**Background**

A university group develops ionic polymer muscles: thin strips that bend when a few volts are applied. It needs a small four-legged walking robot, moved by these muscles alone, for demonstrations and gait experiments on a laboratory bench. Students will run it, open it and replace worn muscles.

**Goals**

- Walk forwards and turn without a tether, at 30 mm/min or more.
- Step over ridges 2 mm high, such as the edge of a cutting mat.
- Keep the muscles in plain view.
- Run for 10 minutes on a charge.
- Let a muscle be changed with hand tools, without heat or solvent.

**Constraints**

- Volume: 5 a year.
- Cost: at most €3,000 each in parts and labour, with no budget for tooling.
- Size: within 200 × 70 × 135 mm (length × width × height), with the legs anywhere in their travel.
- Mass: at most 80 g, complete. It carries no payload beyond its own electronics.
- Supply: on board, 3.7 V nominal, charged at 5 V from the laboratory's USB micro-B leads.
- Safety of the muscles: a hung controller must not overdrive them, and one switch must cut them all.
- Stability: unpowered, it must stand on a bench tilted 10° sideways.
- Handling loads: 2 N along any leg, from a 50 mm fall onto the feet, and 0.11 N m about a leg's swing axis, from a 1 N knock on a foot.
- Environment: indoors, dry, 15 to 35 °C.

The designer's answer:

**1. What one leg has to carry**

At the 80 g limit the robot weighs 0.78 N. While one foot is in the air, the two legs of a diagonal carry and a third only steadies, so a carrying leg takes 0.39 N. I allow 0.04 N for friction: 0.43 N. The fall and the knock are separate cases, and stops take what the muscles cannot.

**2. Muscles as motors, not as legs**

The simplest walker stands on the strips themselves. A strip 5.2 wide and 0.35 thick has EI = 216 × 5.2 × 0.35³ / 12 = 4.0 N mm². As a leg only 20 mm long it buckles at π² × 4.0 / (4 × 20²) = 0.025 N. That rules it out.

Instead, each muscle is an H-shaped blank, clamped across its middle. Four fingers, 7.5 mm from root to axle, push a slider along two 1 mm carbon rods. This tier has a stiffness of 0.114 N/mm, and 3 V shifts its rest position by 2.95 mm either way if the surface strain is 2%. The stops allow 5.4 mm in all, so a free slider reaches both. Reversing the voltage reverses the stroke, so no return spring is needed.

One blank serves all twelve places. The cost limit decides this: one order and one kind of spare.

**3. Two tiers lift, one swings**

At the end of a stride a carrying shank stands 0.86 mm past straight fingers, and the pivots lose 0.10 mm. Two tiers then give 2 × 0.114 × (2.95 − 0.86 − 0.10) = 0.45 N against 0.43 N. One tier gives 0.23 N and fails. Three give 0.68 N, but add four bought muscles and 10 mm of leg. I take two, but this 5% margin rests on an estimated friction and an assumed strain, so lifting stays open until a sample muscle is measured. If it falls short, the fingers must be wider.

The robot has eight similar modules: four upright ones in the legs and four lying ones at the hips, back to back on two rails. The modules stay open, so the muscles show.

**4. A hip lever between two limits**

Each leg hangs on a cross rod 110 mm above the floor. The hip pin works 19.5 mm below that rod.

- At 30 mm, a 6° swing needs 30 × tan 6° = 3.2 mm, more than the muscle's free stroke.
- At 10 mm, three hips hold with 3 × 0.114 × 10² = 34 N mm/rad. The body topples with up to 0.78 N × 110 mm = 86.
- At 19.5 mm, three hips hold with 130 N mm/rad. At 6° a hip still gives 1.8 N mm, against an estimated 0.7 for leg weight, friction and leads.

The pin runs in a milled slot, 4.2 mm between end centres. The swing uses 1.5 of the 2.1 mm on one side of centre. The rest is for give in the strut and printing error.

A swing of ±6° makes a 23 mm step. Half that swing gives about 24 mm/min, which is too slow.

**5. The box hangs low, and one frame aligns everything**

A 20 mm box above the hubs would bring the robot to 141 mm with its legs extended, and break the height limit. Hung between the legs, it also lowers the centre of mass to an estimated 73 mm. With feet 32 mm apart, a rigid robot would tip at atan(16/73) = 12.4°. About to tip at the 80 g limit, each lower leg bears 0.39 N. Unpowered, its muscles give 0.39 / (2 × 0.114) = 1.7 mm, and foot, cross rod and strut an estimated 0.4 mm. Those 2.1 mm take off 3.8° and leave 8.6°, short of the brief. So each foot's wire must be bent 2 mm outward, which sets the feet 36 mm apart: atan(18/73) − atan(2.1/36) = 10.5°. The offset adds friction in the shanks, which at 80 g could use up the thin lifting margin and has to be measured.

Saddle, keel and both struts are one print. Bolted struts would be easier to print, but would put joints between the rails and the cross rods, where errors use up the slot. Each rail sits in a vee, which leaves it no yaw. With 2 N on both legs of one end, the 5 × 4 keel sees 4 × 52 / 13.3 = 16 MPa at the saddle's edge.

**6. Holding thin rods without glue**

A base clamps its two rods, 7 mm apart, under a 0.6 mm plate. The rods stand 0.15 mm proud of the rib between them, so the screw squeezes the rods and not the rib. At 30 N the plate sees 30 × 7/4 / 0.294 = 179 MPa at its hole. Printed resin would break, so the plates are G10 laminate.

Pins are never pressed into the brittle resin. Bores are drilled 0.05 mm over the pin, and fixed pins are bonded or locked with lacquer.

**7. Where a knock ends**

The 0.11 N m puts 0.11 / 0.0195 = 5.6 N on a hip's stop. The stop's cap squeezes the rods with about 15 N, which should hold 7 N when fresh. Creep that takes a fifth of the squeeze lets it slip, so the grip has to be measured after a week, and the cap made of G10 if it is short. A hook on the stop catches the slider on its outward stroke. With the leg fully extended, its two rods see 1 N × 91.8 mm / (2 × 0.098) = 468 MPa, which pultruded carbon bears. The cross rod sees more beside its hub, (5.6 − 1) × (16 − 2.7) / 0.098 = 624 MPa, and bears that too.

Each foot is a 1 mm spring wire with a 10.2 mm bow, so it rolls as the leg swings. A 2 N fall gives 2 × 10.2 / 0.098 = 208 MPa.

**8. Three volts, and leads that do not steer**

Twelve tiers take 12 × 0.11 = 1.3 A from rest. A 3.0 V, 2 A regulator feeds only the muscle bridges, so a hung controller cannot exceed 3 V. The main switch opens the transistors ahead of it. A 400 mAh cell lasts 0.4 / 1.3 h = 18 minutes at that current.

Common hook-up wire would stall a hip. The 24 muscle leads are ultra-flexible 32 AWG in silicone, hung in free loops.

**Making, at five a year**

- Resin printing for body, levers, links, jaws, tip clamps and sliders. The commonest of these runs to 240 a year, which pays for no mould. Running bores are drilled and the hip slots milled.
- G10 plates: routed and drilled.
- Contacts: brass foil, laser-cut, bent and gilded.
- Feet: bent wire. Axles: turned stainless steel with two shoulders, which set the running gap.
- Board: four layers, with radio controller, tilt sensor, charger and bridges.
- Bought: muscles, carbon rods, dowel pins, M1.2 to M1.6 screws, sleeves, washers, cell, connectors and switch.

**Assembly and service**

1. Solder leads to contacts, test each muscle, and stack the tiers on their sleeved screws.
2. Build the axles into links and couplers, and bond on the tip clamps.
3. Clamp rods in rails and levers. Add tiers, sliders and stops, then pin fingers and links.
4. Screw the frame to the lid, and cap the rails in their vees.
5. Slide two legs on each cross rod, lay it in its hub, cap it, and fit the hip pins.
6. Hang board and cell from the lid, plug in, and close the box. The box comes off without disturbing a lead.

To change a muscle, open the box, unplug that corner's leads and free them from the lid's clip. Take off the stop, punch out the nylon tip pins, slide the slider and then the tiers off the end of their rods, and undo the worn tier's two terminal nuts. At a hip, first take off the hub cap and draw the cross rod out sideways, so that the leg can come off with its slider.

**Check against the brief**

- Pace: about 8 s a leg and 3 s for each of two pushes make 38 s for 23 mm, or 36 mm/min. To be tested.
- Turning, by unequal steps: to be tested.
- 2 mm ridges: 3.4 mm of clearance estimated. To be tested.
- Muscles in view: met.
- 10 minutes: 18 minutes on full capacity, less because walking stops at 3.6 V. To be tested.
- Muscle change: hand tools only. To be tried on the first leg and hip.
- Size: met, about 170 × 60 × 121 mm at the extremes.
- Mass: 63 g estimated. To be weighed.
- 3.7 V supply and USB micro-B charging: met.
- Overdrive and cut-off: met, by the 3.0 V regulator and main switch.
- 10° tilt: missed, at 8.6° estimated; 10.5° with the feet set wider, which hangs on the estimated centre of mass. To be tested.
- Fall and knock: the sums above hold, except that the stop's grip after creep is open. To be tested.
- 15 to 35 °C: to be tested for creep.
- Cost: not costed. One muscle blank, repeated modules and no tooling serve it, but parts and labour have to be priced against the €3,000 before release.

Trade-offs I accept:

- The 2% strain is an assumption. At 1% the foot clears only about 1.2 mm, too little for the 2 mm ridge, and two tiers end a stride with 2 × 0.114 × (1.54 − 0.86 − 0.10) = 0.13 N against 0.43 N. So a sample muscle comes first, and must show the 2%.
- Resin creeps under clamp screws. Retighten after a week, and keep the robot under 50 °C.
- The thin contacts rely on the jaws behind them. Inspect the first tier after loading.
- The robot rests on its muscles when off, so store it on its side.
- The hub screws are 6 mm long, which, past the cap and half the gap under it, puts 6 − 3.8 − 0.15 = 2.05 mm into a hub 2.7 mm deep. At 8 mm their points would stand out 1.3 mm below the hubs, where they could scratch a student's hand. The grip of the shorter thread has to be tested.

One thing I don't accept: the feet stand too close together for the tilted bench. Wider ones need a left and a right wire, and a way to rise from the crouch that keeps every sole out of the floor. The two have to be worked out together.

The model that follows still has the narrower feet. Please don't release it for building until they are changed.

design.py (build123d, millimetres) builds the pieces and their assembly, and ends with product, the parts list, where each made piece names the folder of its shop programs. Its other words: bodies: what moves as one, the first standing still; joins: how the copies of a body hold; joints: a tree, each at 0 in the pose drawn; stops: copies that meet at the end of a range; loops: pins that close a linkage; cables: drawn only; order: each copy with the way it comes from, and how far; show: about six seconds of the product at work; yearly: how many are made in a year; spec: the ratings, loads, sizes and flows of such a product; drives: what moves each axis. Part 1 of 2:

FILE: design.py
"""Four-legged walker with ionic polymer muscles.

Eight like modules move it. In each, two carbon rods carry a stack of muscle tiers, a stop and a slider.
A module's own axes: Z along its stroke from the clamp screw, Y across the rods, clamp plates toward -X.
"""
import cmath
import math
from collections import defaultdict

from build123d import *


# ---- Skeleton
CROSS_X, CROSS_Z = 61.5, 110        # the cross rods, on which the legs swing
CROSS_L = 59
TRACK = 16                          # rails and legs, from the middle plane
HIP_DROP = 19.5                     # cross rod down to the rail, and to the leg's clamp screw
RAIL_Z = CROSS_Z - HIP_DROP
RAIL_X = 11                         # clamp screw of a hip module
LUG_REACH = 10                      # plane of the leg's rods to the hip pin's slot
LEAN = {"front": 1.5, "rear": 4}      # the legs stand swung inward by this much
SWING_IN, SWING_OUT = 7.5, 8        # from the vertical
STROKE = 5.4                        # of a slider
STANCE, TIP, TUCK = 0.2, -1.2, -2.4     # gait: a shank's way from straight fingers as it carries, props the tipped body, and swings
STRIDE = 6                          # gait: the swing each way

# ---- Fits and screws
PIN_D = 1                           # carbon rods, and ISO 2338 pins
SLIP = 0.05                         # of a pin in its drilled bore, where it runs or is bonded: a hard pin pressed in would split the resin
PIVOT_BORE = PIN_D + SLIP
GUIDE_BORE, SEAT_BORE = 1.2, 1.05   # a pair of rods slides in the one, and is clamped in the other
PLAY = 0.2                          # between printed faces that slide
SNUG = 0.1                          # round a part that is only located
TAKE_UP = 0.2                       # what a clamp has left to close
LEAD_IN = 0.3
SEAT_SHIFT = (SEAT_BORE - PIN_D) / 2        # a clamped rod lies on the floor of its seat
SCREW_D, SCREW_PITCH, SCREW_HEAD = 1.4, 0.3, (2.5, 0.8)     # M1.4, thread-forming
SCREW_PILOT, SCREW_CLEAR = 1.2, 1.5
TERMINAL_D, TERMINAL_PITCH, TERMINAL_HEAD, TERMINAL_L = 1.2, 0.25, (2.3, 0.8), 5    # M1.2
TERMINAL_CLEAR, NUT_AF = 1.3, 3     # DIN 934 M1.2 and M1.4
WASHER_D, WASHER_T, WASHER_SQUEEZE = 3, 0.5, 0.1      # silicone, the spring of a terminal screw
TERMINAL_NUT_H, SHANK_NUT_H, SHANK_SCREW_L, FOOT_SCREW_L = 1, 1.2, 6, 5
CASE_D, CASE_PITCH, CASE_HEAD, CASE_L = 1.6, 0.35, (3, 1), 5     # M1.6, thread-forming
CASE_PILOT, M16_CLEAR = 1.35, 1.8
PAN_HEAD, M16_NUT, SADDLE_SCREW_L = (3.2, 1.3), (3.2, 1.3), 5      # ISO 7045 and ISO 4032, M1.6

# ---- Guide rods, blocks and plates
ROD_X, ROD_Y = -1.4, 3.5
ROD_START, RAIL_ROD_L, LEG_ROD_L = -3, 43, 63
BLOCK_T, BLOCK_W = 4, 9.4
CLAMP_X = ROD_X - PIN_D / 2         # a plate or cap bears on both rods
CLAMP_GAP = 0.15                    # and stays this clear of the rib between them, so that its screw squeezes the rods
BASE_FROM, BASE_TO = -3.5, 4
PLATE_L, PLATE_T, PLATE_R = 6.4, 0.6, 0.5

# ---- Muscle tier
TIER = 10
MUSCLE_T, BAR_W = 0.35, 3
FINGER_X, FINGER_W = 6, 5.2
FINGER_ARC, FINGER_STRAIGHT, FINGER_TAIL = 6.2, 1.3, 1.4
LEG_BEND, HIP_BEND = 33, 14         # bow of the fingers as they stand
CONTACT_T, TAB_W, TAB_X, TAB_R = 0.15, 1.6, 8.7, 0.3      # the tab stands up beside the terminal screw
TAB_EYE, SOLDER_Z, GRIP_Z = 0.6, 2.5, 3.8     # a lead goes through the upper eye, and is soldered in the lower
INSULATOR_D, INSULATOR_L = 1.5, 3.2     # sleeves keep the terminal screws off muscle and contacts, and are the tier's dowels
INSULATOR_BORE, BAR_HOLE = INSULATOR_D + SLIP, INSULATOR_D + PLAY
CORE_T, CORE_R, WING_TOP = 5.4, 0.6, 1.8
JAW_WALL, JAW_POCKET_H = 0.6, 4
BARREL_D, BARREL_FROM, BARREL_TO, SLEEVE_D = 3.4, 2.8, 8.6, 2.4
TIP_PINCH, TIP_LAND, TIP_MOUTH, TIP_VENT = 0.05, 1.25, 1.2, 0.5     # the slot that takes a finger
TIP_PIN_D, TIP_PIN_L, TIP_PIN_POINT = 0.6, 5, 0.2
TIP_PIN_BORE = TIP_PIN_D + SLIP     # the nylon pin slips in, and is locked with lacquer
TIP_PIN_HOLE = (1.4, 0.75)          # in the finger, oblong, so that the pitch of the two clamps is free

# ---- Links
EYE_D, AXLE_EYE_D, EYE_T, LINK_T, LINK_W = 2.6, 3, 2.4, 1.8, 2.2
FORK_GAP, FORK_DEPTH = LINK_T + PLAY, 1.7
HIP_LINK, LEG_LINK, COUPLER_TAIL = 17.5, 11, 6.5
COUPLER_W, COUPLER_FORK, EYE_BLEND = 2.2, 4.5, 1.5
LINK_PIN_Y = 7.3
PIN_EYE = (EYE_D, PIVOT_BORE)

# ---- Axle: an eye runs on its journal, and a tip clamp is bonded on each spigot
JOURNAL_BORE, SPIGOT_BORE, SPIGOT_L, SPIGOT_LEAD = 1.5, 0.9, 1.3, 0.15
JOURNAL_D, SPIGOT_D = JOURNAL_BORE - SLIP, SPIGOT_BORE - SLIP
SHOULDER_X = (EYE_T + PLAY) / 2
AXLE_END = SHOULDER_X + SPIGOT_L
SPIGOT_FLOOR = AXLE_END + PLAY
AXLE_EYE = (AXLE_EYE_D, JOURNAL_BORE)

# ---- Stop and sliders; a slider's Z counts from its link pins
STOP_L, STOP_CAP_T, STOP_CAP_W, STOP_CAP_R = 6.6, 1.4, 9, (1, 3.2)
HOOK_W, HOOK_T, HOOK_L, HOOK_X, HOOK_WALL = 3, 1.4, 1, 1.2, 1.2
SLIDER_BACK = PLATE_L / 2
GUIDE_FROM, GUIDE_TO, GUIDE_W, GUIDE_FACE = 4.5, 10, 10, -2.8
TONGUE_W, HIP_PIN_Z, HIP_PIN_D = 5.4, 14, 2
HIP_PIN_BORE = HIP_PIN_D + SLIP
GUIDE_POCKET, GUIDE_RIB = (1.8, 3.8, 4), 0.8      # wide, long, deep
SHANK_SCREW_Z, FOOT_SCREW_Z, SHANK_END, FOOT_SEAT = 15, 21, 25, 0.2
FOOT_CLAMP_L, FOOT_CLAMP_T, FOOT_LUG = 5.4, 1, 1
SHANK_SLOT = (3.6, 11.2, 4, 0.8)    # from, to, width, corner radius

# ---- Foot, of spring wire; its Z counts from its screw
FOOT_D = 1
LOOP_R, LOOP_NECK = 2, 60           # its eye round the screw, and the two bends that bring the shin under it
LOOP_SIDE, LOOP_TAIL = 0.2, 2       # the eye's straight sides
LOOP_END = LOOP_SIDE + 2 * LOOP_R * math.sin(math.radians(LOOP_NECK))
SHIN, ANKLE_R, ANKLE_ANGLE, SOLE_R, SOLE_ANGLE = 9, 6, 52, 10.2, 187
INSTEP = ((SOLE_R + ANKLE_R) * math.cos(math.radians(ANKLE_ANGLE)) - ANKLE_R) / math.sin(math.radians(ANKLE_ANGLE))     # centres the sole under the shin
FOOT_X = FOOT_SEAT - FOOT_D / 2
SOLE_Z = SHIN + (ANKLE_R + SOLE_R) * math.sin(math.radians(ANKLE_ANGLE)) + INSTEP * math.cos(math.radians(ANKLE_ANGLE))

# ---- V lever
EAR_Y, EAR_T, EAR_R, EAR_L, CROTCH = 12.8, 2, 2.1, 5, 0.6      # the inner ear stands 0.5 off the hub
LUG_T, LUG_WALL, LUG_NECK, LUG_ROOT = 1.4, 1, 5, 3
SLOT_L, SLOT_W = 4.2, 2.05          # milled; its ends stay clear of the hip pin when the strut gives under load

# ---- Strut frame, with its saddle; Z counts from the lid
SADDLE_L, SADDLE_W, SADDLE_T, SADDLE_R = 19, 36, 2, 1.5
SADDLE_SCREW_X, SADDLE_SCREW_Y = 7, 15
SADDLE_WINDOW, SADDLE_WINDOW_Y = (14, 8), 8.5
POST_L, POST_HEAD_L, CHEEK_T, NECK_W = 9, 10.4, 0.8, 4.4
WAIST_W, VEE_W, VEE_H = 2.4, 0.5, 0.8       # a rail block's waist, and the flanks by which post and cap grip it
BACK_POCKET = (2, 2, 5.5)           # in a rail block: deep, wide, long
WINDOW_L, WINDOW_Z = 4, (5, 9.5)
SADDLE_CAP_L, SADDLE_CAP_W, SADDLE_CAP_T, SADDLE_CAP_R = 11.4, BLOCK_T + 2 * CHEEK_T, (NECK_W - WAIST_W) / 2, 1
STRUT_ANGLE, STRUT_W, STRUT_T = 36, 5, 4
HUB_R, HUB_W, HUB_SCREW, HUB_ANGLE = 3.4, 5.4, 1.8, 30
HUB_TOP, HUB_TAIL = 3.8, 4.6        # the cap's height over the cross rod, and its reach down the strut
HUB_GAP = 0.3                       # what the hub's cap has left to close

# ---- Box
BOX_L, BOX_W, BOX_H, BOX_R, BOX_Z = 80, 45, 20, 10, 55
LID_Z = BOX_Z + BOX_H
WALL, FLOOR_T, LID_T, RIB_H = 0.7, 0.6, 0.7, 1.9
NOTCH_X, NOTCH_L, NOTCH_DEPTH = 30, 3.6, 1.4
NOTCH_Y = BOX_W / 2 - WALL - PLAY - NOTCH_DEPTH
CLIP_GAP, CLIP_T, CLIP_H = 0.6, 0.6, 1.2
PILLAR_X, PILLAR_D, PILLAR_SEAT, HEAD_SINK = 37, 3.2, 2.4, 1.2
BOARD_L, BOARD_W, BOARD_T, BOARD_R = 52, 42, 0.8, 3
BOARD_HOLES, BOARD_DROP = (45, 18), 9.5             # its back lies this far under the lid's top
CELL, CELL_Y, PAD_T = (35, 25, 5), -1, 0.5          # size 502535; it balances switch and USB socket

# ---- Parts on the board, in its own axes. It hangs from the lid with its parts downward
ON_BOARD = Location((0, 0, LID_Z - BOARD_DROP - BOARD_T), (0, 180, 0))
SOCKET_X, SOCKET_Y, SOCKET_PITCH = 19, 17.5, 1      # JST SH, six ways
SOCKET, PLUG, PLUG_IN = (8, 2.9, 4.25), (6.9, 1.9, 5), 3
CELL_SOCKET_X, CELL_PITCH = -21, 2                  # JST PH, three ways
CELL_SOCKET, CELL_PLUG, CELL_PLUG_IN = (9.9, 5.5, 7.6), (7.8, 4.1, 6.8), 4.8
PLUG_KEY, PLUG_GRIP = (1, 0.3), 0.02
USB_AT, USB, USB_MOUTH = (-8, 19), (7.5, 5, 2.5), (6.9, 1.85, 3.5)    # USB micro-B
SWITCH_AT, SWITCH, KNOB, SWITCH_THROW = (7, 18.8), (8.6, 4.4, 4.7), (2, 4, 2), 2
SWITCH_CAP, CAP_FLANGE, CAP_GAP = (4, 5.7, 4.4), (8, 0.8), 0.3
KNOB_AT, KNOB_SLOT = (ON_BOARD * Pos(*SWITCH_AT, SWITCH[2] / 2)).position, (KNOB[0] + SWITCH_THROW + 1.4, KNOB[2] + 1)

# ---- Leads. Each loop is given from its notch on, as distances from the two middle planes and a height
LEAD_D, LEAD_PITCH, LEAD_BEND, CELL_LEAD_D = 0.45, 0.55, 1.5, 0.8
LEAD_WIRE = "ultra-flexible wire 32 AWG, 65 x 0.025 copper in silicone"     # common hook-up wire is too stiff for the hips
SKIRT_X, SKIRT_Y, SKIRT_Z = 2.5, 5.3, 3.8       # a lead to a leg's outer tab passes between the jaws and the coupler
LEAD_CARRIED_X = 45                 # from here outward a leg's leads swing with it
LEADS = {
    ("hip", "outer"): [(27, 24, 85), (21.5, 27.5, 93.5), (14, 28.5, 98), (8.5, 28.5, 99), (5.5, 29, 96), (8, 29.5, 92.5), (13, 29, 91)],
    ("hip", "inner"): [(28.5, 23, 82.5), (27.5, 24, 95.5), (26, 22, 103), (24.5, 18, 107.5), (24, 13, 108.5), (24, 7, 104), (24.5, 3.5, 97), (24.5, 3.5, 92.5)],
    ("upper", "inner"): [(30.5, 24.5, 80), (32.5, 28, 83.5), (37.5, 27, 84.5), (42, 21.5, 82.5), (46, 17, 78.5)],
    ("lower", "inner"): [(31.5, 24, 78.5), (34.5, 26.5, 80.5), (39.5, 26, 79.5), (42.5, 21.5, 75.5), (45.5, 17.5, 69.5)],
    ("upper", "outer"): [(31.5, 22.5, 81), (33.5, 25, 87), (37.5, 27, 90), (44, 25, 89)],
    ("lower", "outer"): [(32, 23, 79), (34, 26, 81), (38, 28, 80.5), (40.5, 29, 76), (42, 26.5, 71), (44.5, 23, 70.5), (47, 22, 74.5)],
}
OTHER_LOOPS = {     # where a corner's leads hang otherwise
    "front left": {
        ("hip", "outer"): [(25.5, 24, 78.5), (20.5, 27.5, 81), (17.5, 29.5, 84), (16.5, 30.5, 87.5), (15.5, 29, 90)],
        ("hip", "inner"): [(32.5, 22.5, 79.5), (39, 23, 86.5), (45.5, 24, 96.5), (46, 23, 102), (40.5, 20, 104), (32, 12.5, 102), (27, 4.5, 96.5), (25, 3.5, 92.5)],
        ("upper", "inner"): [(29, 24, 82), (26.5, 29, 94), (22.5, 29.5, 101), (22, 28.5, 106), (26, 27.5, 105.5), (28.5, 27.5, 101), (30.5, 27, 90.5), (33.5, 26, 82), (41.5, 25, 77.5), (45.5, 21, 77), (47.5, 17, 77.5)],
        ("lower", "inner"): [(33.5, 25, 78.5), (38.5, 28.5, 77), (43.5, 27, 74.5), (45.5, 21, 71.5), (48.5, 17, 68)],
        ("upper", "outer"): [(33.5, 23.5, 81), (38, 26, 86.5), (44, 26, 89), (50, 23.5, 88)],
        ("lower", "outer"): [(31.5, 22.5, 80.5), (35, 25, 84.5), (40.5, 27.5, 83), (45, 29, 76), (49, 29.5, 68.5), (52, 26, 64), (50.5, 19.5, 63.5), (49, 13, 67), (50, 10.5, 74)]},
    "front right": {
        ("hip", "outer"): [(29, 25, 86), (27.5, 27.5, 97), (18, 28, 102), (6, 26, 102), (-2.5, 26, 98), (-2.5, 27.5, 92.5), (6, 29.5, 90), (13, 29, 90.5)],
        ("hip", "inner"): [(31, 27, 86), (30.5, 28, 95), (28.5, 24, 102), (27.5, 16, 106), (26.5, 9, 105), (26, 5, 100), (25.5, 3.5, 96), (25, 3.5, 92.5)]},
    "rear right": {
        ("hip", "outer"): [(34, 26, 83), (46, 28, 90), (47.5, 27, 98), (40.5, 26, 102), (33.5, 27, 101), (25, 28.5, 96), (18, 29, 91.5)],
        ("hip", "inner"): [(32, 20.5, 82), (42, 21.5, 91), (43.5, 20, 99), (33, 13, 104), (23, 7, 105), (16, 4, 102), (15.5, 3, 96), (21.5, 3, 91.5)]},
}

LOW = (Align.CENTER, Align.CENTER, Align.MIN)
HIGH = (Align.CENTER, Align.CENTER, Align.MAX)
PAIR = (-1, 1)


def across_x(x):
    """Sketch plane at x, with Y and Z as its axes."""
    return Plane.YZ.offset(x)


def rod_places():
    return [(ROD_X, s * ROD_Y) for s in PAIR]


def clamp_section():
    """Section of a block that holds the rods: they lie in half-round seats, and stand proud of the rib between them, which takes the screw."""
    with BuildSketch() as section:
        with Locations((ROD_X, 0)):
            Rectangle(BLOCK_T / 2 - ROD_X, BLOCK_W, align=(Align.MIN, Align.CENTER))
            Rectangle(ROD_X - CLAMP_X - CLAMP_GAP, 2 * ROD_Y - SEAT_BORE - SNUG, align=(Align.MAX, Align.CENTER))
        with Locations((ROD_X - SEAT_SHIFT, 0)), GridLocations(0, 2 * ROD_Y, 1, 2):
            Circle(SEAT_BORE / 2, mode=Mode.SUBTRACT)
        chamfer(section.vertices().group_by(Axis.X)[-1], LEAD_IN)
    return section.sketch


def slide_section():
    """Section of a slider under its plate: the rods run in two grooves."""
    with BuildSketch() as section:
        Rectangle(BLOCK_T, BLOCK_W)
        with Locations(*rod_places()):
            Rectangle(PIN_D + PLAY, PIN_D + PLAY, mode=Mode.SUBTRACT)
        chamfer(section.vertices().group_by(Axis.X)[-1], LEAD_IN)
    return section.sketch


def bar_holes():
    """For the two insulating sleeves, alike in the muscle's bar and in its contacts."""
    with BuildSketch() as holes:
        with GridLocations(2 * FINGER_X, 0, 2, 1):
            Circle(BAR_HOLE / 2)
    return holes.sketch


def axle_of(bend):
    """Where a finger with this bow holds its axle, from its root, as y + z j."""
    turn = cmath.exp(-1j * math.radians(bend))
    return FINGER_ARC / math.radians(bend) * 1j * (turn - 1) + FINGER_STRAIGHT * turn


# ---- Body

def make_box():
    """Only a cover: the board, the cell and the leads stay on the lid."""
    with BuildPart() as box:
        with BuildSketch():
            RectangleRounded(BOX_L, BOX_W, BOX_R)
        extrude(amount=BOX_H)
        chamfer(box.edges().group_by(Axis.Z)[0], LEAD_IN)
        fillet(box.edges().group_by(Axis.Z)[-1], PLAY)
        with BuildSketch(Plane.XY.offset(FLOOR_T)):
            RectangleRounded(BOX_L - 2 * WALL, BOX_W - 2 * WALL, BOX_R - WALL)
        extrude(amount=BOX_H, mode=Mode.SUBTRACT)
        chamfer(box.faces().sort_by(Axis.Z)[-1].inner_wires()[0].edges(), PLAY)
        # Seats for the lid's pillars, with sunk screws
        with GridLocations(2 * PILLAR_X, 0, 2, 1):
            Cylinder(CASE_HEAD[0] / 2 + LEAD_IN + WALL, PILLAR_SEAT, align=LOW)
            Cylinder(M16_CLEAR / 2, PILLAR_SEAT, align=LOW, mode=Mode.SUBTRACT)
            Cylinder(CASE_HEAD[0] / 2 + LEAD_IN, HEAD_SINK, align=LOW, mode=Mode.SUBTRACT)
        # In the right wall, a window for the USB micro-B plug, and a slot from the rim down to the switch's knob
        usb = (ON_BOARD * Pos(*USB_AT, USB[2] / 2)).position
        with BuildSketch(Plane.XZ.offset(-BOX_W / 2)):
            with Locations((usb.X, usb.Z - BOX_Z)):
                RectangleRounded(USB[0] + 2 * LEAD_IN, USB[2] + 2 * LEAD_IN, LEAD_IN)
            with Locations((KNOB_AT.X, KNOB_AT.Z - KNOB_SLOT[1] / 2 - BOX_Z)):
                RectangleRounded(KNOB_SLOT[0], BOX_H, 0.5, align=(Align.CENTER, Align.MIN))
        extrude(amount=WALL, mode=Mode.SUBTRACT)
    return box.part


def make_lid():
    length, width = BOX_L - 2 * WALL - 2 * PLAY, BOX_W - 2 * WALL - 2 * PLAY
    with BuildPart() as lid:
        with BuildSketch():
            RectangleRounded(length, width, BOX_R - WALL - PLAY)
            with GridLocations(2 * NOTCH_X, width, 2, 2):      # the leads leave here
                RectangleRounded(NOTCH_L, 2 * NOTCH_DEPTH, 0.6, mode=Mode.SUBTRACT)
        extrude(amount=-LID_T)
        # Ribs carry the weight of board and box to the saddle, and take the push of the USB plug
        with BuildSketch(Plane.XY.offset(-LID_T)):
            with GridLocations(0, BOARD_HOLES[1], 1, 2):
                Rectangle(2 * PILLAR_X + WALL, WALL)
            with GridLocations(2 * PILLAR_X, 0, 2, 1):
                Rectangle(WALL, BOARD_HOLES[1])
            with GridLocations(BOARD_HOLES[0], 0, 2, 1):
                Rectangle(WALL, 2 * NOTCH_Y)
        extrude(amount=-RIB_H)
        # Two pillars down to the box's floor, and four posts for the board
        for drop, pattern in ((BOX_H - PILLAR_SEAT, (2 * PILLAR_X, 0, 2, 1)), (BOARD_DROP, (*BOARD_HOLES, 2, 2))):
            with Locations(Plane.XY.offset(-drop)), GridLocations(*pattern):
                Cylinder(PILLAR_D / 2, drop, align=LOW)
                Cylinder(CASE_PILOT / 2, CASE_L, align=LOW, mode=Mode.SUBTRACT)
                Cone(CASE_PILOT / 2 + LEAD_IN, CASE_PILOT / 2, LEAD_IN, align=LOW, mode=Mode.SUBTRACT)
        # Under each notch a clip holds the leads
        with BuildSketch(Plane.XY.offset(-LID_T)):
            with Locations((NOTCH_X - NOTCH_L / 2 - WALL, NOTCH_Y - CLIP_T)):
                Rectangle(NOTCH_L + PLAY, CLIP_GAP + 2 * CLIP_T, align=Align.MIN)
                with Locations((WALL, CLIP_T)):
                    Rectangle(NOTCH_L, CLIP_GAP, align=Align.MIN, mode=Mode.SUBTRACT)
            mirror(about=Plane.YZ)
            mirror(about=Plane.XZ)
        extrude(amount=-CLIP_H)
        # A tongue fills the box's slot above the knob, and lets the box go on one way round only
        tip, inner = KNOB_AT.Z + KNOB_SLOT[1] / 2 - LID_Z, BOX_W / 2 - WALL
        with BuildSketch(across_x(KNOB_AT.X)):
            Polygon((BOX_W / 2, 0), (NOTCH_Y, 0), (NOTCH_Y, -LID_T), (inner, tip), (BOX_W / 2, tip), align=None)
        extrude(amount=KNOB_SLOT[0] / 2 - PLAY, both=True)
        chamfer(lid.edges().filter_by(Axis.Y).filter_by_position(Axis.Z, tip - SNUG, tip + SNUG), LEAD_IN)
        # Holes for the saddle's screws
        with GridLocations(2 * SADDLE_SCREW_X, 2 * SADDLE_SCREW_Y, 2, 2):
            Hole(M16_CLEAR / 2, LID_T)
    return lid.part


def waist_vee():
    """The notch for a rail's waist, about the rail's axis. Its floor stays clear: the screw draws the waist onto both flanks, which leave it no yaw."""
    slope, floor = VEE_W / VEE_H, WAIST_W / 2 + SNUG
    with BuildSketch() as vee:
        Polygon((0, 0), (BLOCK_T / 2 + (WAIST_W / 2 - VEE_H) * slope, 0), (BLOCK_T / 2 - VEE_W - SNUG * slope, -floor), (0, -floor), align=None)
        mirror(about=Plane.YZ)
    return vee.sketch


def saddle():
    """The foot of the strut frame: a flange, and two posts, each with a head in which a rail block lies."""
    axis = RAIL_Z - LID_Z
    top, chin, neck = axis - TAKE_UP, axis - NECK_W / 2, axis - NECK_W / 2 - 2 * CHEEK_T
    with BuildPart() as foot:
        with BuildSketch():
            RectangleRounded(SADDLE_L, SADDLE_W, SADDLE_R)
            with GridLocations(2 * SADDLE_SCREW_X, 2 * SADDLE_SCREW_Y, 2, 2):
                Circle(M16_CLEAR / 2, mode=Mode.SUBTRACT)
            with GridLocations(0, 2 * SADDLE_WINDOW_Y, 1, 2):
                RectangleRounded(*SADDLE_WINDOW, SADDLE_R, mode=Mode.SUBTRACT)
        extrude(amount=SADDLE_T)
        # A post widens into its head, which is as wide as the cap
        with Locations((0, 0, SADDLE_T)), GridLocations(0, 2 * TRACK, 1, 2):
            Box(POST_L, BLOCK_T, neck - SADDLE_T, align=LOW)
        for s in PAIR:
            for z, size in ((neck, (POST_L, BLOCK_T)), (chin, (POST_HEAD_L, SADDLE_CAP_W)), (top, (POST_HEAD_L, SADDLE_CAP_W))):
                with BuildSketch(Plane((0, s * TRACK, z))):
                    Rectangle(*size)
            loft(ruled=True)
        # The vees
        with BuildSketch(Plane.YZ):
            with Locations((0, axis)), GridLocations(2 * TRACK, 0, 2, 1):
                add(waist_vee())
        extrude(amount=POST_HEAD_L / 2, both=True, mode=Mode.SUBTRACT)
        with BuildSketch(Plane.XZ):
            with Locations((0, sum(WINDOW_Z) / 2)):
                RectangleRounded(WINDOW_L, WINDOW_Z[1] - WINDOW_Z[0], 0.6)
        extrude(amount=SADDLE_W, both=True, mode=Mode.SUBTRACT)
        with Locations((0, 0, axis)), GridLocations(0, 2 * TRACK, 1, 2):
            Hole(SCREW_PILOT / 2, axis - WINDOW_Z[0])
    return foot.part


def make_saddle_cap():
    """It straddles the rail's waist, and lies flush with the neck on either side; Z counts from the waist's top."""
    with BuildPart() as cap:
        with BuildSketch(Plane.YZ) as section:
            with Locations((0, SADDLE_CAP_T)):
                Rectangle(SADDLE_CAP_W, SADDLE_CAP_T + WAIST_W / 2 - SNUG, align=(Align.CENTER, Align.MAX))
            fillet(section.vertices().group_by(Axis.Y)[-1], SADDLE_CAP_R)
            with Locations((0, -WAIST_W / 2 - SNUG)):
                add(waist_vee(), rotation=180, mode=Mode.SUBTRACT)
        extrude(amount=SADDLE_CAP_L / 2, both=True)
        Hole(SCREW_CLEAR / 2)
    return cap.part


# The rear hub's axes in the strut frame: X outward along its parting, which lies a little flatter than the strut, Z along its screws
HUB = Location((CROSS_X, 0, CROSS_Z - LID_Z), (0, -HUB_ANGLE, 0))


def hub_parting():
    """What is cut from either half of a hub: the gap, the room of the other half, and the rod's seat with its lead-in."""
    with BuildSketch() as cut:
        with Locations((0, -HUB_GAP / 2)):
            Rectangle(2 * (HUB_TAIL + SNUG), 2 * HUB_R, align=(Align.CENTER, Align.MIN))
            Trapezoid(SEAT_BORE + LEAD_IN, LEAD_IN, 45, rotation=180, align=(Align.CENTER, Align.MIN))
        with Locations((0, SEAT_SHIFT)):
            Circle(SEAT_BORE / 2)
    return cut.sketch


def make_strut_frame():
    """Saddle, keel and both struts are one print, so that no joint lies between the rails' vees and the hubs.
    The struts are solid, since a corner that stands alone twists its strut."""
    rise, keel = HUB.position.Z - SADDLE_T, Plane.XY.offset(SADDLE_T)
    with BuildPart() as frame:
        with BuildSketch(Plane(HUB * Rot(0, HUB_ANGLE - STRUT_ANGLE, 0) * Plane.YZ.location)):
            RectangleRounded(STRUT_W, STRUT_T, 0.5)
        extrude(amount=-rise / math.sin(math.radians(STRUT_ANGLE)) - STRUT_T)
        split(bisect_by=keel, keep=Keep.TOP)
        # Keel
        with BuildSketch(keel):
            Rectangle(CROSS_X - (rise - STRUT_T / 2) / math.tan(math.radians(STRUT_ANGLE)), STRUT_W, align=(Align.MIN, Align.CENTER))
        extrude(amount=STRUT_T)
        # Hub: an open seat, in which the cross rod is laid with its two legs
        with BuildSketch(Plane(HUB * Plane.XZ.location)):
            Circle(HUB_R)
        extrude(amount=HUB_W / 2, both=True)
        with BuildSketch(Plane(HUB * Plane.XZ.location)):
            add(hub_parting())
        extrude(amount=HUB_W / 2, both=True, mode=Mode.SUBTRACT)
        with Locations(HUB), GridLocations(2 * HUB_SCREW, 0, 2, 1):
            Cylinder(SCREW_PILOT / 2, HUB_R, align=HIGH, mode=Mode.SUBTRACT)
        mirror(about=Plane.YZ)
        add(saddle())
    return frame.part


def make_hub_cap():
    """A square block that stands proud of the strut. Two screws draw it down on the cross rod; in the hub's axes."""
    with BuildPart() as cap:
        with BuildSketch(Plane.XZ) as side:
            with Locations((-HUB_TAIL, 0)):
                Rectangle(HUB_TAIL + HUB_R, HUB_TOP, align=Align.MIN)
            chamfer(side.vertices().group_by(Axis.Y)[-1], SNUG)
            add(hub_parting(), rotation=180, mode=Mode.SUBTRACT)
        extrude(amount=HUB_W / 2, both=True)
        with GridLocations(2 * HUB_SCREW, 0, 2, 1):
            Cylinder(SCREW_CLEAR / 2, HUB_TOP, align=LOW, mode=Mode.SUBTRACT)
    return cap.part


def make_rail_block():
    """The base of two hip modules, back to back."""
    shoulder = SADDLE_CAP_L / 2 + SNUG
    with BuildPart() as block:
        with BuildSketch(Plane.XY.offset(RAIL_X + BASE_FROM)):
            add(clamp_section())
        extrude(amount=BASE_TO - BASE_FROM)
        with Locations(across_x(BLOCK_T / 2)), Locations((0, RAIL_X)):
            Hole(SCREW_PILOT / 2, BLOCK_T)
        with Locations((BLOCK_T / 2, 0, RAIL_X + (BASE_FROM + BASE_TO) / 2)), GridLocations(0, (BLOCK_W + SCREW_D) / 2, 1, 2):
            Box(*BACK_POCKET, align=(Align.MAX, Align.CENTER, Align.CENTER), mode=Mode.SUBTRACT)
        with Locations((0, 0, shoulder)):
            Box(BLOCK_T, NECK_W, RAIL_X + BASE_FROM - shoulder, align=LOW)
        mirror(about=Plane.XY)
        # The neck's waist has the post's vee above and below, so that it fits either side
        with BuildSketch():
            Polygon((0, 0), (BLOCK_T / 2, 0), (BLOCK_T / 2, WAIST_W / 2 - VEE_H), (BLOCK_T / 2 - VEE_W, WAIST_W / 2), (0, WAIST_W / 2), align=None)
            mirror(about=Plane.YZ)
            mirror(about=Plane.XZ)
        extrude(amount=shoulder, both=True)
        Cylinder(SCREW_CLEAR / 2, WAIST_W, rotation=(90, 0, 0), mode=Mode.SUBTRACT)
    return block.part


def make_v_lever():
    """The base of a leg module. Its two ears hang on the cross rod, and the hip pin works in its lug."""
    top, knee = -HIP_DROP - EAR_R, -HIP_DROP + EAR_L
    slot_x = ROD_X + LUG_REACH
    with BuildPart() as lever:
        # The arms: their front view, cut to their side view
        with BuildSketch(Plane.YZ):
            Polygon((CROTCH, BASE_FROM), (EAR_Y - EAR_T, knee - 0.6), (EAR_Y - EAR_T, top), (EAR_Y, top), (EAR_Y, knee), (ROD_Y + 0.5, BASE_FROM), align=None)
            mirror(about=Plane.YZ)
        extrude(amount=BLOCK_T, both=True)
        with BuildSketch(Plane.XZ):
            Polygon((ROD_X - EAR_R, -HIP_DROP), (ROD_X + EAR_R, -HIP_DROP), (ROD_X + EAR_R, knee), (BLOCK_T / 2, BASE_FROM),
                    (CLAMP_X + CLAMP_GAP, BASE_FROM), (ROD_X - EAR_R, knee), align=None)
            with Locations((ROD_X, -HIP_DROP)):
                Circle(EAR_R)
                Circle(PIVOT_BORE / 2, mode=Mode.SUBTRACT)
        extrude(amount=EAR_Y, both=True, mode=Mode.INTERSECT)
        with BuildSketch(Plane.XY.offset(BASE_FROM)):
            add(clamp_section())
        extrude(amount=BASE_TO - BASE_FROM)
        # The lug, with its slot
        with Locations((BLOCK_T / 2, 0, 0)):
            Box(LUG_ROOT, BLOCK_T, LUG_NECK, align=(Align.MIN, Align.CENTER, Align.CENTER))
        with BuildSketch(Plane.XZ):
            with Locations((slot_x, 0)):
                Rectangle(slot_x - BLOCK_T / 2, LUG_NECK, align=(Align.MAX, Align.CENTER))
                SlotCenterToCenter(SLOT_L, SLOT_W + 2 * LUG_WALL, rotation=90)
                SlotCenterToCenter(SLOT_L, SLOT_W, rotation=90, mode=Mode.SUBTRACT)
        extrude(amount=LUG_T / 2, both=True)
        with Locations(across_x(CLAMP_X)):
            Hole(SCREW_PILOT / 2, BLOCK_T + 0.5)
    return lever.part


def make_clamp_plate():
    with BuildPart() as plate:
        with BuildSketch():
            RectangleRounded(BLOCK_W, PLATE_L, PLATE_R)
            Circle(SCREW_CLEAR / 2, mode=Mode.SUBTRACT)
        extrude(amount=PLATE_T)
    return plate.part


# ---- Muscle tier; Z counts from the muscle's middle plane

def make_muscle_jaw():
    face, seat = MUSCLE_T / 2, MUSCLE_T / 2 + CONTACT_T
    with BuildPart() as jaw:
        with BuildSketch(Plane.XY.offset(face)):
            RectangleRounded(CORE_T, BLOCK_W, CORE_R)
            with Locations(*rod_places()):
                Circle(GUIDE_BORE / 2, mode=Mode.SUBTRACT)
        extrude(amount=TIER / 2 - face)
        with Locations((0, 0, seat)):       # bed of the contact
            Box(CORE_T, BAR_W + PLAY, CONTACT_T, align=HIGH, mode=Mode.SUBTRACT)
        with BuildSketch(Plane.XY.offset(seat)):
            SlotCenterToCenter(2 * FINGER_X, BAR_W)
            with GridLocations(2 * FINGER_X, 0, 2, 1):
                Circle(INSULATOR_BORE / 2, mode=Mode.SUBTRACT)
        extrude(amount=WING_TOP - seat)
        with BuildSketch(Plane.XY.offset(TIER / 2)):        # pocket
            Rectangle(CORE_T - 2 * JAW_WALL, BLOCK_W - 2 * JAW_WALL)
            with Locations(*rod_places()):
                RectangleRounded(GUIDE_BORE + 2 * JAW_WALL, GUIDE_BORE + 2 * JAW_WALL, PLAY, mode=Mode.SUBTRACT)
        extrude(amount=-JAW_POCKET_H, mode=Mode.SUBTRACT)
    return jaw.part


def make_contact():
    """Its lead is soldered to the tab before the tier is built, so that no iron comes near a muscle."""
    with BuildPart() as contact:
        with BuildSketch(Plane.XZ):
            with BuildLine():
                middle = CONTACT_T / 2
                FilletPolyline((FINGER_X, middle), (TAB_X - middle, middle), (TAB_X - middle, GRIP_Z), radius=TAB_R + middle)
            trace(line_width=CONTACT_T)
        extrude(amount=TAB_W / 2, both=True)
        with BuildSketch(across_x(TAB_X)), Locations((0, GRIP_Z)):
            Circle(TAB_W / 2)
        extrude(amount=-CONTACT_T)
        with Locations(across_x(TAB_X)), Locations((0, SOLDER_Z), (0, GRIP_Z)):
            Hole(TAB_EYE / 2, CONTACT_T)
        with BuildSketch():
            SlotCenterToCenter(2 * FINGER_X, BAR_W)
        extrude(amount=CONTACT_T)
        with BuildSketch():
            add(bar_holes())
        extrude(amount=CONTACT_T, mode=Mode.SUBTRACT)
    return contact.part


def make_muscle_bar():
    """The clamped middle of the H-shaped muscle."""
    with BuildPart() as bar:
        with BuildSketch():
            Rectangle(2 * FINGER_X + FINGER_W, BAR_W)
            add(bar_holes(), mode=Mode.SUBTRACT)
        extrude(amount=MUSCLE_T / 2, both=True)
    return bar.part


def make_finger(bend):
    """One of the muscle's four fingers: from its root along +Y, bowed toward -Z."""
    axle = axle_of(bend)
    with BuildPart() as finger:
        with BuildSketch(Plane.YZ):
            with BuildLine():
                bow = JernArc((0, 0), (1, 0), FINGER_ARC / math.radians(bend), -bend)
                PolarLine(bow @ 1, FINGER_STRAIGHT + FINGER_TAIL, -bend)
            trace(line_width=MUSCLE_T)
        extrude(amount=FINGER_W / 2, both=True)
        with BuildSketch(Plane(Location((0, axle.real, axle.imag), (-bend, 0, 0)))):
            SlotOverall(*TIP_PIN_HOLE)
        extrude(amount=MUSCLE_T, both=True, mode=Mode.SUBTRACT)
    return finger.part


def make_leg_finger():
    return make_finger(LEG_BEND)


def make_hip_finger():
    return make_finger(HIP_BEND)


def make_axle():
    """Its two shoulders, turned in one chucking, set the running gap of the eye and the pitch of the tip clamps."""
    with BuildPart() as axle:
        Cylinder(SPIGOT_D / 2, 2 * AXLE_END)
        chamfer(axle.edges().filter_by(GeomType.CIRCLE), SPIGOT_LEAD)
        Cylinder(JOURNAL_D / 2, 2 * SHOULDER_X)
    return axle.part


def make_tip_clamp():
    """Bonded on a spigot of the axle, against its shoulder, it holds a finger's tip; X counts from the axle's middle."""
    land, mouth, root = (MUSCLE_T - TIP_PINCH) / 2, TIP_MOUTH / 2, FINGER_X - FINGER_W / 2 - PLAY
    with BuildPart() as clamp:
        with BuildSketch():
            Polygon((root, 0), (BARREL_TO, 0), (BARREL_TO, BARREL_D / 2 - 0.5), (BARREL_TO - 0.5, BARREL_D / 2),
                    (BARREL_FROM + 0.3, BARREL_D / 2), (BARREL_FROM - 0.3, SLEEVE_D / 2), (SHOULDER_X, SLEEVE_D / 2), (SHOULDER_X, SPIGOT_BORE / 2),
                    (SPIGOT_FLOOR, SPIGOT_BORE / 2), (SPIGOT_FLOOR + SNUG, TIP_VENT / 2), (root, TIP_VENT / 2), align=None)
        revolve(axis=Axis.X)
        # The slot flares to both mouths, and bows the finger over three lands, which leaves it no play
        with BuildSketch(across_x(root)):
            Polygon((0, land), (0, -land - PLAY), (TIP_LAND, -land), (BARREL_D / 2, -mouth), (BARREL_D / 2, mouth), (TIP_PIN_BORE / 2, land), align=None)
            mirror(about=Plane.YZ)
        extrude(amount=BARREL_TO, mode=Mode.SUBTRACT)
        with Locations((FINGER_X, 0, 0)):
            Cylinder(TIP_PIN_BORE / 2, BARREL_D, mode=Mode.SUBTRACT)
    return clamp.part


# ---- Links, from their first eye along +Z

def link_outline(length, width, first, second, tail=0):
    """Each eye is given by its outside and its bore, and blends into the shaft, which may run on past the second."""
    with BuildSketch() as outline:
        Rectangle(width, length + tail, align=(Align.CENTER, Align.MIN))
        for at, (outside, bore) in ((0, first), (length, second)):
            with Locations((0, at)):
                Circle(outside / 2)
                Circle(bore / 2, mode=Mode.SUBTRACT)
        fillet(outline.vertices().filter_by(lambda v: math.isclose(abs(v.X), width / 2, abs_tol=1e-6) and v.Y < length + tail - SNUG), EYE_BLEND)
    return outline.sketch


def make_hip_link():
    with BuildPart() as link:
        with BuildSketch(Plane.YZ):
            add(link_outline(HIP_LINK, LINK_W, AXLE_EYE, PIN_EYE))
        extrude(amount=EYE_T / 2, both=True)
        with BuildSketch(Plane.XZ):     # it thins toward the slider's fork
            Polygon((0, -EYE_D), (EYE_T / 2, -EYE_D), (EYE_T / 2, EYE_D), (LINK_T / 2, HIP_LINK - EYE_D), (LINK_T / 2, HIP_LINK + EYE_D), (0, HIP_LINK + EYE_D), align=None)
            mirror(about=Plane.YZ)
        extrude(amount=EYE_D, both=True, mode=Mode.INTERSECT)
    return link.part


def make_leg_link():
    with BuildPart() as link:
        with BuildSketch(Plane.YZ):
            add(link_outline(LEG_LINK, LINK_W, PIN_EYE, PIN_EYE))
        extrude(amount=LINK_T / 2, both=True)
    return link.part


def make_coupler():
    """Joins the axles of a leg's two tiers, and ends in a fork."""
    pin = TIER + COUPLER_TAIL
    with BuildPart() as coupler:
        with BuildSketch(Plane.YZ):
            add(link_outline(TIER, COUPLER_W, AXLE_EYE, AXLE_EYE, tail=COUPLER_TAIL - COUPLER_FORK / 2))
        extrude(amount=EYE_T / 2, both=True)
        with BuildSketch(Plane.YZ):
            with Locations((0, pin)):
                Rectangle(EYE_D, COUPLER_FORK, align=(Align.CENTER, Align.MAX))
                Circle(EYE_D / 2)
                Circle(PIVOT_BORE / 2, mode=Mode.SUBTRACT)
        extrude(amount=BLOCK_T / 2, both=True)
        chamfer(coupler.edges().filter_by(Axis.Y).filter_by_position(Axis.Z, pin - COUPLER_FORK - SNUG, pin - COUPLER_FORK + SNUG).filter_by(lambda e: abs(e.center().X) > EYE_T / 2 + SNUG), 0.7)
        with Locations((0, 0, pin - FORK_DEPTH)):
            Box(FORK_GAP, 2 * EYE_D, 2 * EYE_D, align=LOW, mode=Mode.SUBTRACT)
    return coupler.part


# ---- Stop and sliders

HOOK_Z = STOP_L + HOOK_WALL + STROKE


def make_stop_block():
    back = BLOCK_T / 2 + PLAY
    with BuildPart() as stop:
        with BuildSketch():
            add(clamp_section())
        extrude(amount=STOP_L)
        with Locations((BLOCK_T / 2, 0, STOP_L / 2)), GridLocations(0, BLOCK_W, 1, 2):      # the back is cut away beside the hook
            Box(BLOCK_T, BLOCK_W / 2, STOP_L, mode=Mode.SUBTRACT)
        # Hook that ends the slider's stroke
        with BuildSketch(Plane.XZ):
            Polygon((BLOCK_T / 2, 1), (back + HOOK_T, 3), (back + HOOK_T, HOOK_Z + HOOK_L), (HOOK_X, HOOK_Z + HOOK_L), (HOOK_X, HOOK_Z),
                    (back, HOOK_Z), (back, STOP_L), (BLOCK_T / 2, STOP_L), align=None)
        extrude(amount=HOOK_W / 2, both=True)
        with Locations(across_x(CLAMP_X)), Locations((0, STOP_L / 2)):
            Hole(SCREW_PILOT / 2, BLOCK_T)
    return stop.part


def make_stop_cap():
    with BuildPart() as cap:
        with BuildSketch() as outline:
            Rectangle(STOP_CAP_W, STOP_L - PLAY)
            for end, radius in zip((0, -1), STOP_CAP_R):
                fillet(outline.vertices().group_by(Axis.Y)[end], radius)
            Circle(SCREW_CLEAR / 2, mode=Mode.SUBTRACT)
        extrude(amount=STOP_CAP_T)
        chamfer(cap.faces().sort_by(Axis.Z)[-1].outer_wire().edges(), LEAD_IN)
    return cap.part


def slider_head(length):
    """What both sliders share: a grooved body that reaches this length past the link pins, a fork for each link, a screw's pilot and the hook's groove."""
    with BuildPart() as head:
        with BuildSketch(Plane.XY.offset(-SLIDER_BACK)):
            add(slide_section())
        extrude(amount=SLIDER_BACK + length)
        with BuildSketch(Plane.YZ):
            Polygon((BLOCK_W / 2 - LEAD_IN, -EYE_D / 2), (LINK_PIN_Y, -EYE_D / 2), (LINK_PIN_Y + 0.5, 1.2), (BLOCK_W / 2 - LEAD_IN, SLIDER_BACK), align=None)
            with Locations((LINK_PIN_Y, 0)):
                Circle(EYE_D / 2)
                Circle(PIVOT_BORE / 2, mode=Mode.SUBTRACT)
            mirror(about=Plane.YZ)
        extrude(amount=BLOCK_T / 2, both=True)
        with GridLocations(0, 2 * LINK_PIN_Y, 1, 2):
            Box(FORK_GAP, 2 * FORK_DEPTH, 2 * SLIDER_BACK, mode=Mode.SUBTRACT)
        with Locations(across_x(BLOCK_T / 2)):
            Hole(SCREW_PILOT / 2, BLOCK_T)
        with Locations((HOOK_X - PLAY, 0, HOOK_WALL - SLIDER_BACK)):
            Box(BLOCK_T, HOOK_W + 2 * PLAY, STROKE + HOOK_L + PLAY, align=(Align.MIN, Align.CENTER, Align.MIN), mode=Mode.SUBTRACT)
    return head.part


def make_hip_slider():
    with BuildPart() as slider:
        add(slider_head(GUIDE_TO))
        # Closed guide round the rods
        with BuildSketch(Plane.XY.offset(GUIDE_FROM)):
            with Locations((GUIDE_FACE, 0)):
                RectangleRounded(HOOK_X - PLAY - GUIDE_FACE, GUIDE_W, 0.5, align=(Align.MIN, Align.CENTER))
            with Locations(*rod_places()):
                Circle(GUIDE_BORE / 2, mode=Mode.SUBTRACT)
        extrude(amount=GUIDE_TO - GUIDE_FROM)
        # Two pockets in its face, with a rib between them
        with BuildSketch(across_x(GUIDE_FACE)):
            with Locations((0, (GUIDE_FROM + GUIDE_TO) / 2)), GridLocations(GUIDE_POCKET[0] + GUIDE_RIB, 0, 2, 1):
                RectangleRounded(*GUIDE_POCKET[:2], LEAD_IN)
        extrude(amount=GUIDE_POCKET[2], mode=Mode.SUBTRACT)
        # Fork for the V lever's lug
        with BuildSketch(Plane.YZ):
            with Locations((0, HIP_PIN_Z)):
                Rectangle(TONGUE_W, HIP_PIN_Z - GUIDE_TO, align=(Align.CENTER, Align.MAX))
                Rectangle(TONGUE_W, TONGUE_W / 2, align=(Align.CENTER, Align.MIN))
            fillet(vertices().group_by(Axis.Y)[-1], 1.5)
            with Locations((0, HIP_PIN_Z)):
                Circle(HIP_PIN_BORE / 2, mode=Mode.SUBTRACT)
        extrude(amount=BLOCK_T / 2, both=True)
        with Locations((0, 0, HIP_PIN_Z - 3)):
            Box(LUG_T + PLAY, TONGUE_W, 2 * TONGUE_W, align=LOW, mode=Mode.SUBTRACT)
    return slider.part


def make_shank():
    end = SHANK_SCREW_Z + PLATE_L / 2
    with BuildPart() as shank:
        add(slider_head(end))
        # Between the two plates the grooves lie open to the sides
        with Locations((ROD_X, 0, SHANK_SCREW_Z / 2)), GridLocations(0, 2 * ROD_Y + PIN_D, 1, 2):
            Box(PIN_D + PLAY, 2 * PIN_D, SHANK_SCREW_Z - PLATE_L, mode=Mode.SUBTRACT)
        with BuildSketch(Plane.YZ):
            with Locations((0, (SHANK_SLOT[0] + SHANK_SLOT[1]) / 2)):
                RectangleRounded(SHANK_SLOT[2], SHANK_SLOT[1] - SHANK_SLOT[0], SHANK_SLOT[3])
        extrude(amount=BLOCK_T, both=True, mode=Mode.SUBTRACT)
        # Tongue for the foot
        with BuildSketch(across_x(FOOT_SEAT)) as tongue:
            with Locations((0, end)):
                Rectangle(TONGUE_W, SHANK_END - end, align=(Align.CENTER, Align.MIN))
            fillet(tongue.vertices().group_by(Axis.Y)[-1], 1)
        extrude(amount=BLOCK_T / 2 - FOOT_SEAT)
        # A boss centres the foot's eye, and two lugs keep its shin straight
        with BuildSketch(across_x(FOOT_SEAT)):
            with Locations((0, FOOT_SCREW_Z)):
                Circle(LOOP_R - FOOT_D / 2 - SNUG)
            with Locations((0, SHANK_END - FOOT_LUG / 2)), GridLocations(FOOT_D + 2 * SNUG + FOOT_LUG, 0, 2, 1):
                Rectangle(FOOT_LUG, FOOT_LUG)
        extrude(amount=TAKE_UP - FOOT_D)
        # Bed of the plate under the nut
        with Locations((BLOCK_T / 2, 0, SHANK_SCREW_Z)):
            Box(2 * PLATE_T, BLOCK_W, PLATE_L + PLAY, mode=Mode.SUBTRACT)
        with Locations(across_x(BLOCK_T / 2)), Locations((0, SHANK_SCREW_Z), (0, FOOT_SCREW_Z)):
            Hole(SCREW_CLEAR / 2, BLOCK_T)
    return shank.part


def make_foot_clamp():
    with BuildPart() as clamp:
        with BuildSketch():
            RectangleRounded(TONGUE_W, FOOT_CLAMP_L, PLATE_R)
            Circle(SCREW_CLEAR / 2, mode=Mode.SUBTRACT)
        extrude(amount=FOOT_CLAMP_T)
    return clamp.part


def foot_line():
    """The wire's centre line, from the free end of its eye to the toe. The eye lies across the leg, the hook along the body."""
    with BuildLine(Plane.YZ) as top:
        neck = JernArc((0, LOOP_END), (0, -1), LOOP_R, LOOP_NECK)
        flank = JernArc(neck @ 1, neck % 1, LOOP_R, -LOOP_NECK)
        side = Line(flank @ 1, (LOOP_R, 0))
        crown = JernArc(side @ 1, side % 1, LOOP_R, -180)
        Line(crown @ 1, (-LOOP_R, LOOP_TAIL))
    with BuildLine(Plane.XZ) as hook:
        shin = Line((0, LOOP_END), (0, SHIN))
        ankle = JernArc(shin @ 1, shin % 1, ANKLE_R, -ANKLE_ANGLE)
        instep = PolarLine(ankle @ 1, INSTEP, 90 - ANKLE_ANGLE)
        JernArc(instep @ 1, instep % 1, SOLE_R, SOLE_ANGLE)
    return Wire([*top.line.edges(), *hook.line.edges()])


def make_foot():
    line = foot_line()
    with BuildPart() as foot:
        with BuildSketch(Plane(line @ 0, z_dir=line % 0)):
            Circle(FOOT_D / 2)
        sweep(path=line)
    return foot.part

# ---- In the box

def make_board():
    with BuildPart() as board:
        with BuildSketch():
            RectangleRounded(BOARD_L, BOARD_W, BOARD_R)
            with GridLocations(*BOARD_HOLES, 2, 2):
                Circle(M16_CLEAR / 2, mode=Mode.SUBTRACT)
        extrude(amount=BOARD_T)
    return board.part


def make_cell_pad():
    with BuildPart() as pad:
        with BuildSketch():
            RectangleRounded(CELL[0] - 1, CELL[1] - 1, 2)
        extrude(amount=PAD_T)
    return pad.part


def make_cell():
    with BuildPart() as cell:
        Box(*CELL, align=LOW)
        fillet(cell.edges().filter_by(Axis.X), 1.5)
    return cell.part


def make_socket(size, plug, depth):
    """A shrouded header with its mouth up, and a keyway."""
    with BuildPart() as socket:
        Box(*size, align=LOW)
        with Locations((0, 0, size[2])):
            Box(plug[0] - PLUG_GRIP, plug[1] - PLUG_GRIP, depth, align=HIGH, mode=Mode.SUBTRACT)
            with Locations((0, plug[1] / 2)):
                Box(PLUG_KEY[0] + SNUG, size[1] - plug[1], depth, align=HIGH, mode=Mode.SUBTRACT)
    return socket.part


def make_plug(size):
    with BuildPart() as plug:
        Box(*size, align=LOW)
        chamfer(plug.edges().group_by(Axis.Z)[0], PLAY)
        with Locations((0, size[1] / 2, 1)):
            Box(PLUG_KEY[0], 2 * PLUG_KEY[1], size[2] - 1, align=LOW)
    return plug.part


def make_usb_socket():
    with BuildPart() as socket:
        Box(*USB, align=LOW)
        chamfer(socket.edges().filter_by(Axis.Y).group_by(Axis.Z)[0], 0.6)
        with BuildSketch(Plane.XZ.offset(-USB[1] / 2)) as mouth:
            with Locations((0, USB[2] / 2)):
                Rectangle(*USB_MOUTH[:2])
            chamfer(mouth.vertices().group_by(Axis.Y)[0], 0.6)
            with Locations((0, 0.6 * USB[2])):
                Rectangle(5, 0.6, mode=Mode.SUBTRACT)
        extrude(amount=USB_MOUTH[2], mode=Mode.SUBTRACT)
    return socket.part


def make_switch():
    with BuildPart() as switch:
        Box(*SWITCH, align=LOW)
        with Locations((0, SWITCH[1] / 2, SWITCH[2] / 2)):
            Box(KNOB[0] + SWITCH_THROW, SWITCH[1], KNOB[2] + SNUG, mode=Mode.SUBTRACT)
    return switch.part


def make_switch_knob():
    """Y counts from the switch's front."""
    with BuildPart() as knob:
        with Locations((0, KNOB[1], 0)):
            Box(KNOB[0], KNOB[1] + SWITCH[1] / 2, KNOB[2], align=(Align.CENTER, Align.MAX, Align.CENTER))
    return knob.part


CAP_Y = BOX_W / 2 + CAP_GAP - SWITCH_AT[1] - SWITCH[1] / 2


def make_switch_cap():
    """A grip for a fingertip, outside the box; its flange covers the slot. Y counts from its back."""
    with BuildPart() as cap:
        with BuildSketch() as plan:
            Rectangle(*SWITCH_CAP[:2], align=(Align.CENTER, Align.MIN))
            fillet(plan.vertices().group_by(Axis.Y)[-1], 1)
            Rectangle(*CAP_FLANGE, align=(Align.CENTER, Align.MIN))
        extrude(amount=SWITCH_CAP[2] / 2, both=True)
        Box(KNOB[0] + SNUG, KNOB[1] - CAP_Y, KNOB[2] + SNUG, align=(Align.CENTER, Align.MIN, Align.CENTER), mode=Mode.SUBTRACT)
        chamfer(cap.faces().sort_by(Axis.Y)[0].inner_wires()[0].edges(), LEAD_IN)
    return cap.part


# ---- Bought small parts

def make_rod(d, length, point=None):
    with BuildPart() as rod:
        Cylinder(d / 2, length, align=LOW)
        chamfer(rod.edges().filter_by(GeomType.CIRCLE), point or d / 10)
    return rod.part


def make_screw(d, length, head):
    """Pan head with a cross recess."""
    across, high = head
    with BuildPart() as screw:
        Cylinder(across / 2, high, align=LOW)
        fillet(screw.edges().group_by(Axis.Z)[-1], 0.6 * high)
        Cylinder(d / 2, length, align=HIGH)
        chamfer(screw.edges().group_by(Axis.Z)[0], d / 8)
        with Locations((0, 0, high)), PolarLocations(0, 2, angular_range=180):
            Box(0.55 * across, 0.14 * across, 0.6 * high, align=HIGH, mode=Mode.SUBTRACT)
    return screw.part


def make_washer():
    with BuildPart() as washer:
        Cylinder(WASHER_D / 2, WASHER_T, align=LOW)
        Hole(TERMINAL_D / 2)
    return washer.part


def make_insulator():
    with BuildPart() as sleeve:
        Cylinder(INSULATOR_D / 2, INSULATOR_L, align=LOW)
        Hole(TERMINAL_CLEAR / 2)
    return sleeve.part


def make_nut(d, flats, high):
    with BuildPart() as nut:
        with BuildSketch():
            RegularPolygon(flats / 2, 6, major_radius=False)
            Circle(d / 2, mode=Mode.SUBTRACT)
        extrude(amount=high)
    return nut.part


# ---- Where each copy stands, what it moves with, and how it goes in

places, bodies = defaultdict(list), {"frame": []}
joins, joints, loops, stops, drives, order = [], [], [], [], [], []
X, Y, Z = Vector(1, 0, 0), Vector(0, 1, 0), Vector(0, 0, 1)
FACING = Location(Plane((0, 0, 0), x_dir=-Y, z_dir=-X))     # plates, caps and screws on a module's -X face


def put(piece, at, body):
    places[piece].append(at)
    copy = f"{piece}-{len(places[piece])}"
    bodies.setdefault(body, []).append(copy)
    return copy


def point(frame, x=0, y=0, z=0):
    return list((frame * Pos(x, y, z)).position)


def way(frame, direction):
    return list((frame * Pos(direction)).position - frame.position)


def step(copies, frame, direction, travel=15):
    return {"put": [copies] if isinstance(copies, str) else copies, "from": way(frame, direction), "travel": travel}


def group(name, steps):
    order.append({"group": name, "steps": steps})
    return "@" + name


def hinge(name, on, moves, frame, **more):
    joints.append({"name": name, "type": "hinge", "on": on, "moves": moves, "at": point(frame), "axis": way(frame, X), **more})


def meet(a, to_a, b, to_b):
    """The outer of the two points that lie to_a from a and to_b from b; points are y + z j."""
    gap = abs(b - a)
    along = (to_a ** 2 - to_b ** 2 + gap ** 2) / (2 * gap)
    return a + (b - a) / gap * complex(along, -math.sqrt(to_a ** 2 - along ** 2))


def spot(frame, p, toward=None):
    """A frame at the point p = y + z j, with its Z toward another."""
    return frame * Location((0, p.real, p.imag), (math.degrees(cmath.phase(toward - p)) - 90 if toward else 0, 0, 0))


def screwed(frame, piece, thick, screw, body):
    """A plate or cap that lies on the plane z = 0 of frame, and its screw."""
    return [step(put(piece, frame, body), frame, Z), step(put(screw, frame * Pos(0, 0, thick), body), frame, Z)]


def root_z(k):
    return BASE_TO + TIER * (k + 0.5)


def tier(name, module, k, bend, turn, body):
    """One muscle between its contacts and jaws. Gives the group, the bar, each side's fingers, and the two solder tabs."""
    at = module * Pos(0, 0, root_z(k))
    over = at * Rot(180, 0, 0)
    fingers = {}
    for side in PAIR:
        root = at * Rot(0, 0, 90 - 90 * side) * Pos(0, BAR_W / 2, 0) * Rot(turn, 0, 0)
        wing = f"{name} wing {'ab'[side > 0]}"
        fingers[side] = wing, root, [put("Leg finger" if bend == LEG_BEND else "Hip finger", root * Pos(s * FINGER_X, 0, 0), wing) for s in PAIR]
        hinge(wing, body, wing, root, flexes=fingers[side][2][0])
    bar = put("Muscle bar", at, body)       # bar and four fingers are one H-shaped blank
    contacts = [face * Pos(0, 0, MUSCLE_T / 2) for face in (over * Rot(0, 0, 180), at)]      # the outer tab and the inner
    # The tier is stacked on its two sleeved screws. Each nut squeezes its washer by a fifth: 10 N on the contacts,
    # and five times the travel that resin and muscle creep
    inner_jaw, outer_jaw = put("Muscle jaw", at, body), put("Muscle jaw", over, body)
    steps = [{"put": [outer_jaw]},
             step([put("Terminal screw", over * Pos(s * FINGER_X, 0, WING_TOP), body) for s in PAIR], at, -Z),
             step([put("Terminal sleeve", at * Pos(s * FINGER_X, 0, -WING_TOP), body) for s in PAIR], at, Z),
             step(put("Contact", contacts[0], body), at, Z),
             step([bar, *fingers[-1][2], *fingers[1][2]], at, Z),
             step(put("Contact", contacts[1], body), at, Z),
             step(inner_jaw, at, Z),
             step([put("Terminal washer", at * Pos(s * FINGER_X, 0, WING_TOP), body) for s in PAIR], at, Z),
             step([put("Terminal nut", at * Pos(s * FINGER_X, 0, WING_TOP + WASHER_T - WASHER_SQUEEZE), body) for s in PAIR], at, Z)]
    return group(name, steps), bar, fingers, contacts


def cross_bar(wing, root, fingers, bend):
    """The axle on a wing's tip. Gives its frame, the steps that build it, and the step that pins the fingers."""
    axle = axle_of(bend)
    tip = root * Location((0, axle.real, axle.imag), (-bend, 0, 0))
    pin = put("Axle", tip * Rot(0, 90, 0), wing)
    steps, pins = [step(pin, tip, X)], []
    for s, finger in zip(PAIR, fingers):
        clamp = put("Tip clamp", tip * Rot(0, 0, 90 - 90 * s), wing)
        pins.append(put("Tip pin", tip * Pos(s * FINGER_X, 0, -BARREL_D / 2), wing))
        # Both clamps are bonded with epoxy, while a blade through their slots lines them up. A tip pin goes in dry, and a dab
        # of lacquer in the countersink locks it; a pin punch shears that when a muscle is changed
        joins.extend([[clamp, pin, "glue"], [pins[-1], clamp, "glue"], [finger, clamp, "press"]])
        steps.append(step(clamp, tip, X * s))
    return tip, steps, step(pins, tip, Z, 6)


def link_pin(frame, fork, body):
    pin = put("Link pin", frame * Rot(0, 90, 0) * Pos(0, 0, -BLOCK_T / 2), body)
    joins.append([pin, fork, "glue"])       # it goes in dry; a drop of UV adhesive at either end is cured through the clear cheek
    return step(pin, frame, -X, 6)


def stop_steps(module, z, rods, body):
    """The stop is pushed up to the tiers, and its cap squeezes both rods with 15 N, which hold 7 N. One screw frees it when a muscle is changed."""
    block = put("Stop block", module * Pos(0, 0, z), body)
    capping = screwed(module * Pos(CLAMP_X, 0, z + STOP_L / 2) * FACING, "Stop cap", STOP_CAP_T, "Clamp screw", body)
    joins.extend([rod, capping[0]["put"][0], "clamp"] for rod in rods)
    return block, [step(block, module, X), *capping]


def base_steps(module, rod, body):
    """Two guide rods in a base's seats. The plate is a stiff leaf across them: its screw bows it to 30 N, which hold 15 N."""
    rods = [put(rod, module * Pos(x, y, ROD_START), body) for x, y in rod_places()]
    plating = screwed(module * Pos(CLAMP_X, 0, 0) * FACING, "Clamp plate", PLATE_T, "Clamp screw", body)
    joins.extend([copy, plating[0]["put"][0], "clamp"] for copy in rods)
    return rods, [step(rods, module, -X), *plating]


def slide(name, on, body, slider, stop, module, z, inner, **more):
    """A slider's joint: it stands at z, and meets the stop block at inner and a stroke further."""
    ends = [inner - z, inner + STROKE - z]
    joints.append({"name": name, "type": "slide", "on": on, "moves": body, "at": point(module, z=z), "axis": way(module, Z), "range": ends, **more})
    stops.extend({"joint": name, "at": end, "between": [slider, stop]} for end in ends)


# ---- Muscles. Swollen with ionic liquid, they neither dry nor gas nor relax back, and their porous ruthenium oxide electrodes
# take the charge for a surface strain of 2% at 3 V, to which each is ordered and tested. They are bought flat. A free finger then bows by
# 41 degrees: a tier is a spring of 0.11 N/mm whose rest shifts by 2.95 mm either way, past both stops, and gives 0.34 N with straight fingers.
MUSCLE_V, MUSCLE_MPA, MUSCLE_STRAIN, TIER_SPEED = 3, 216, 0.02, 1.5
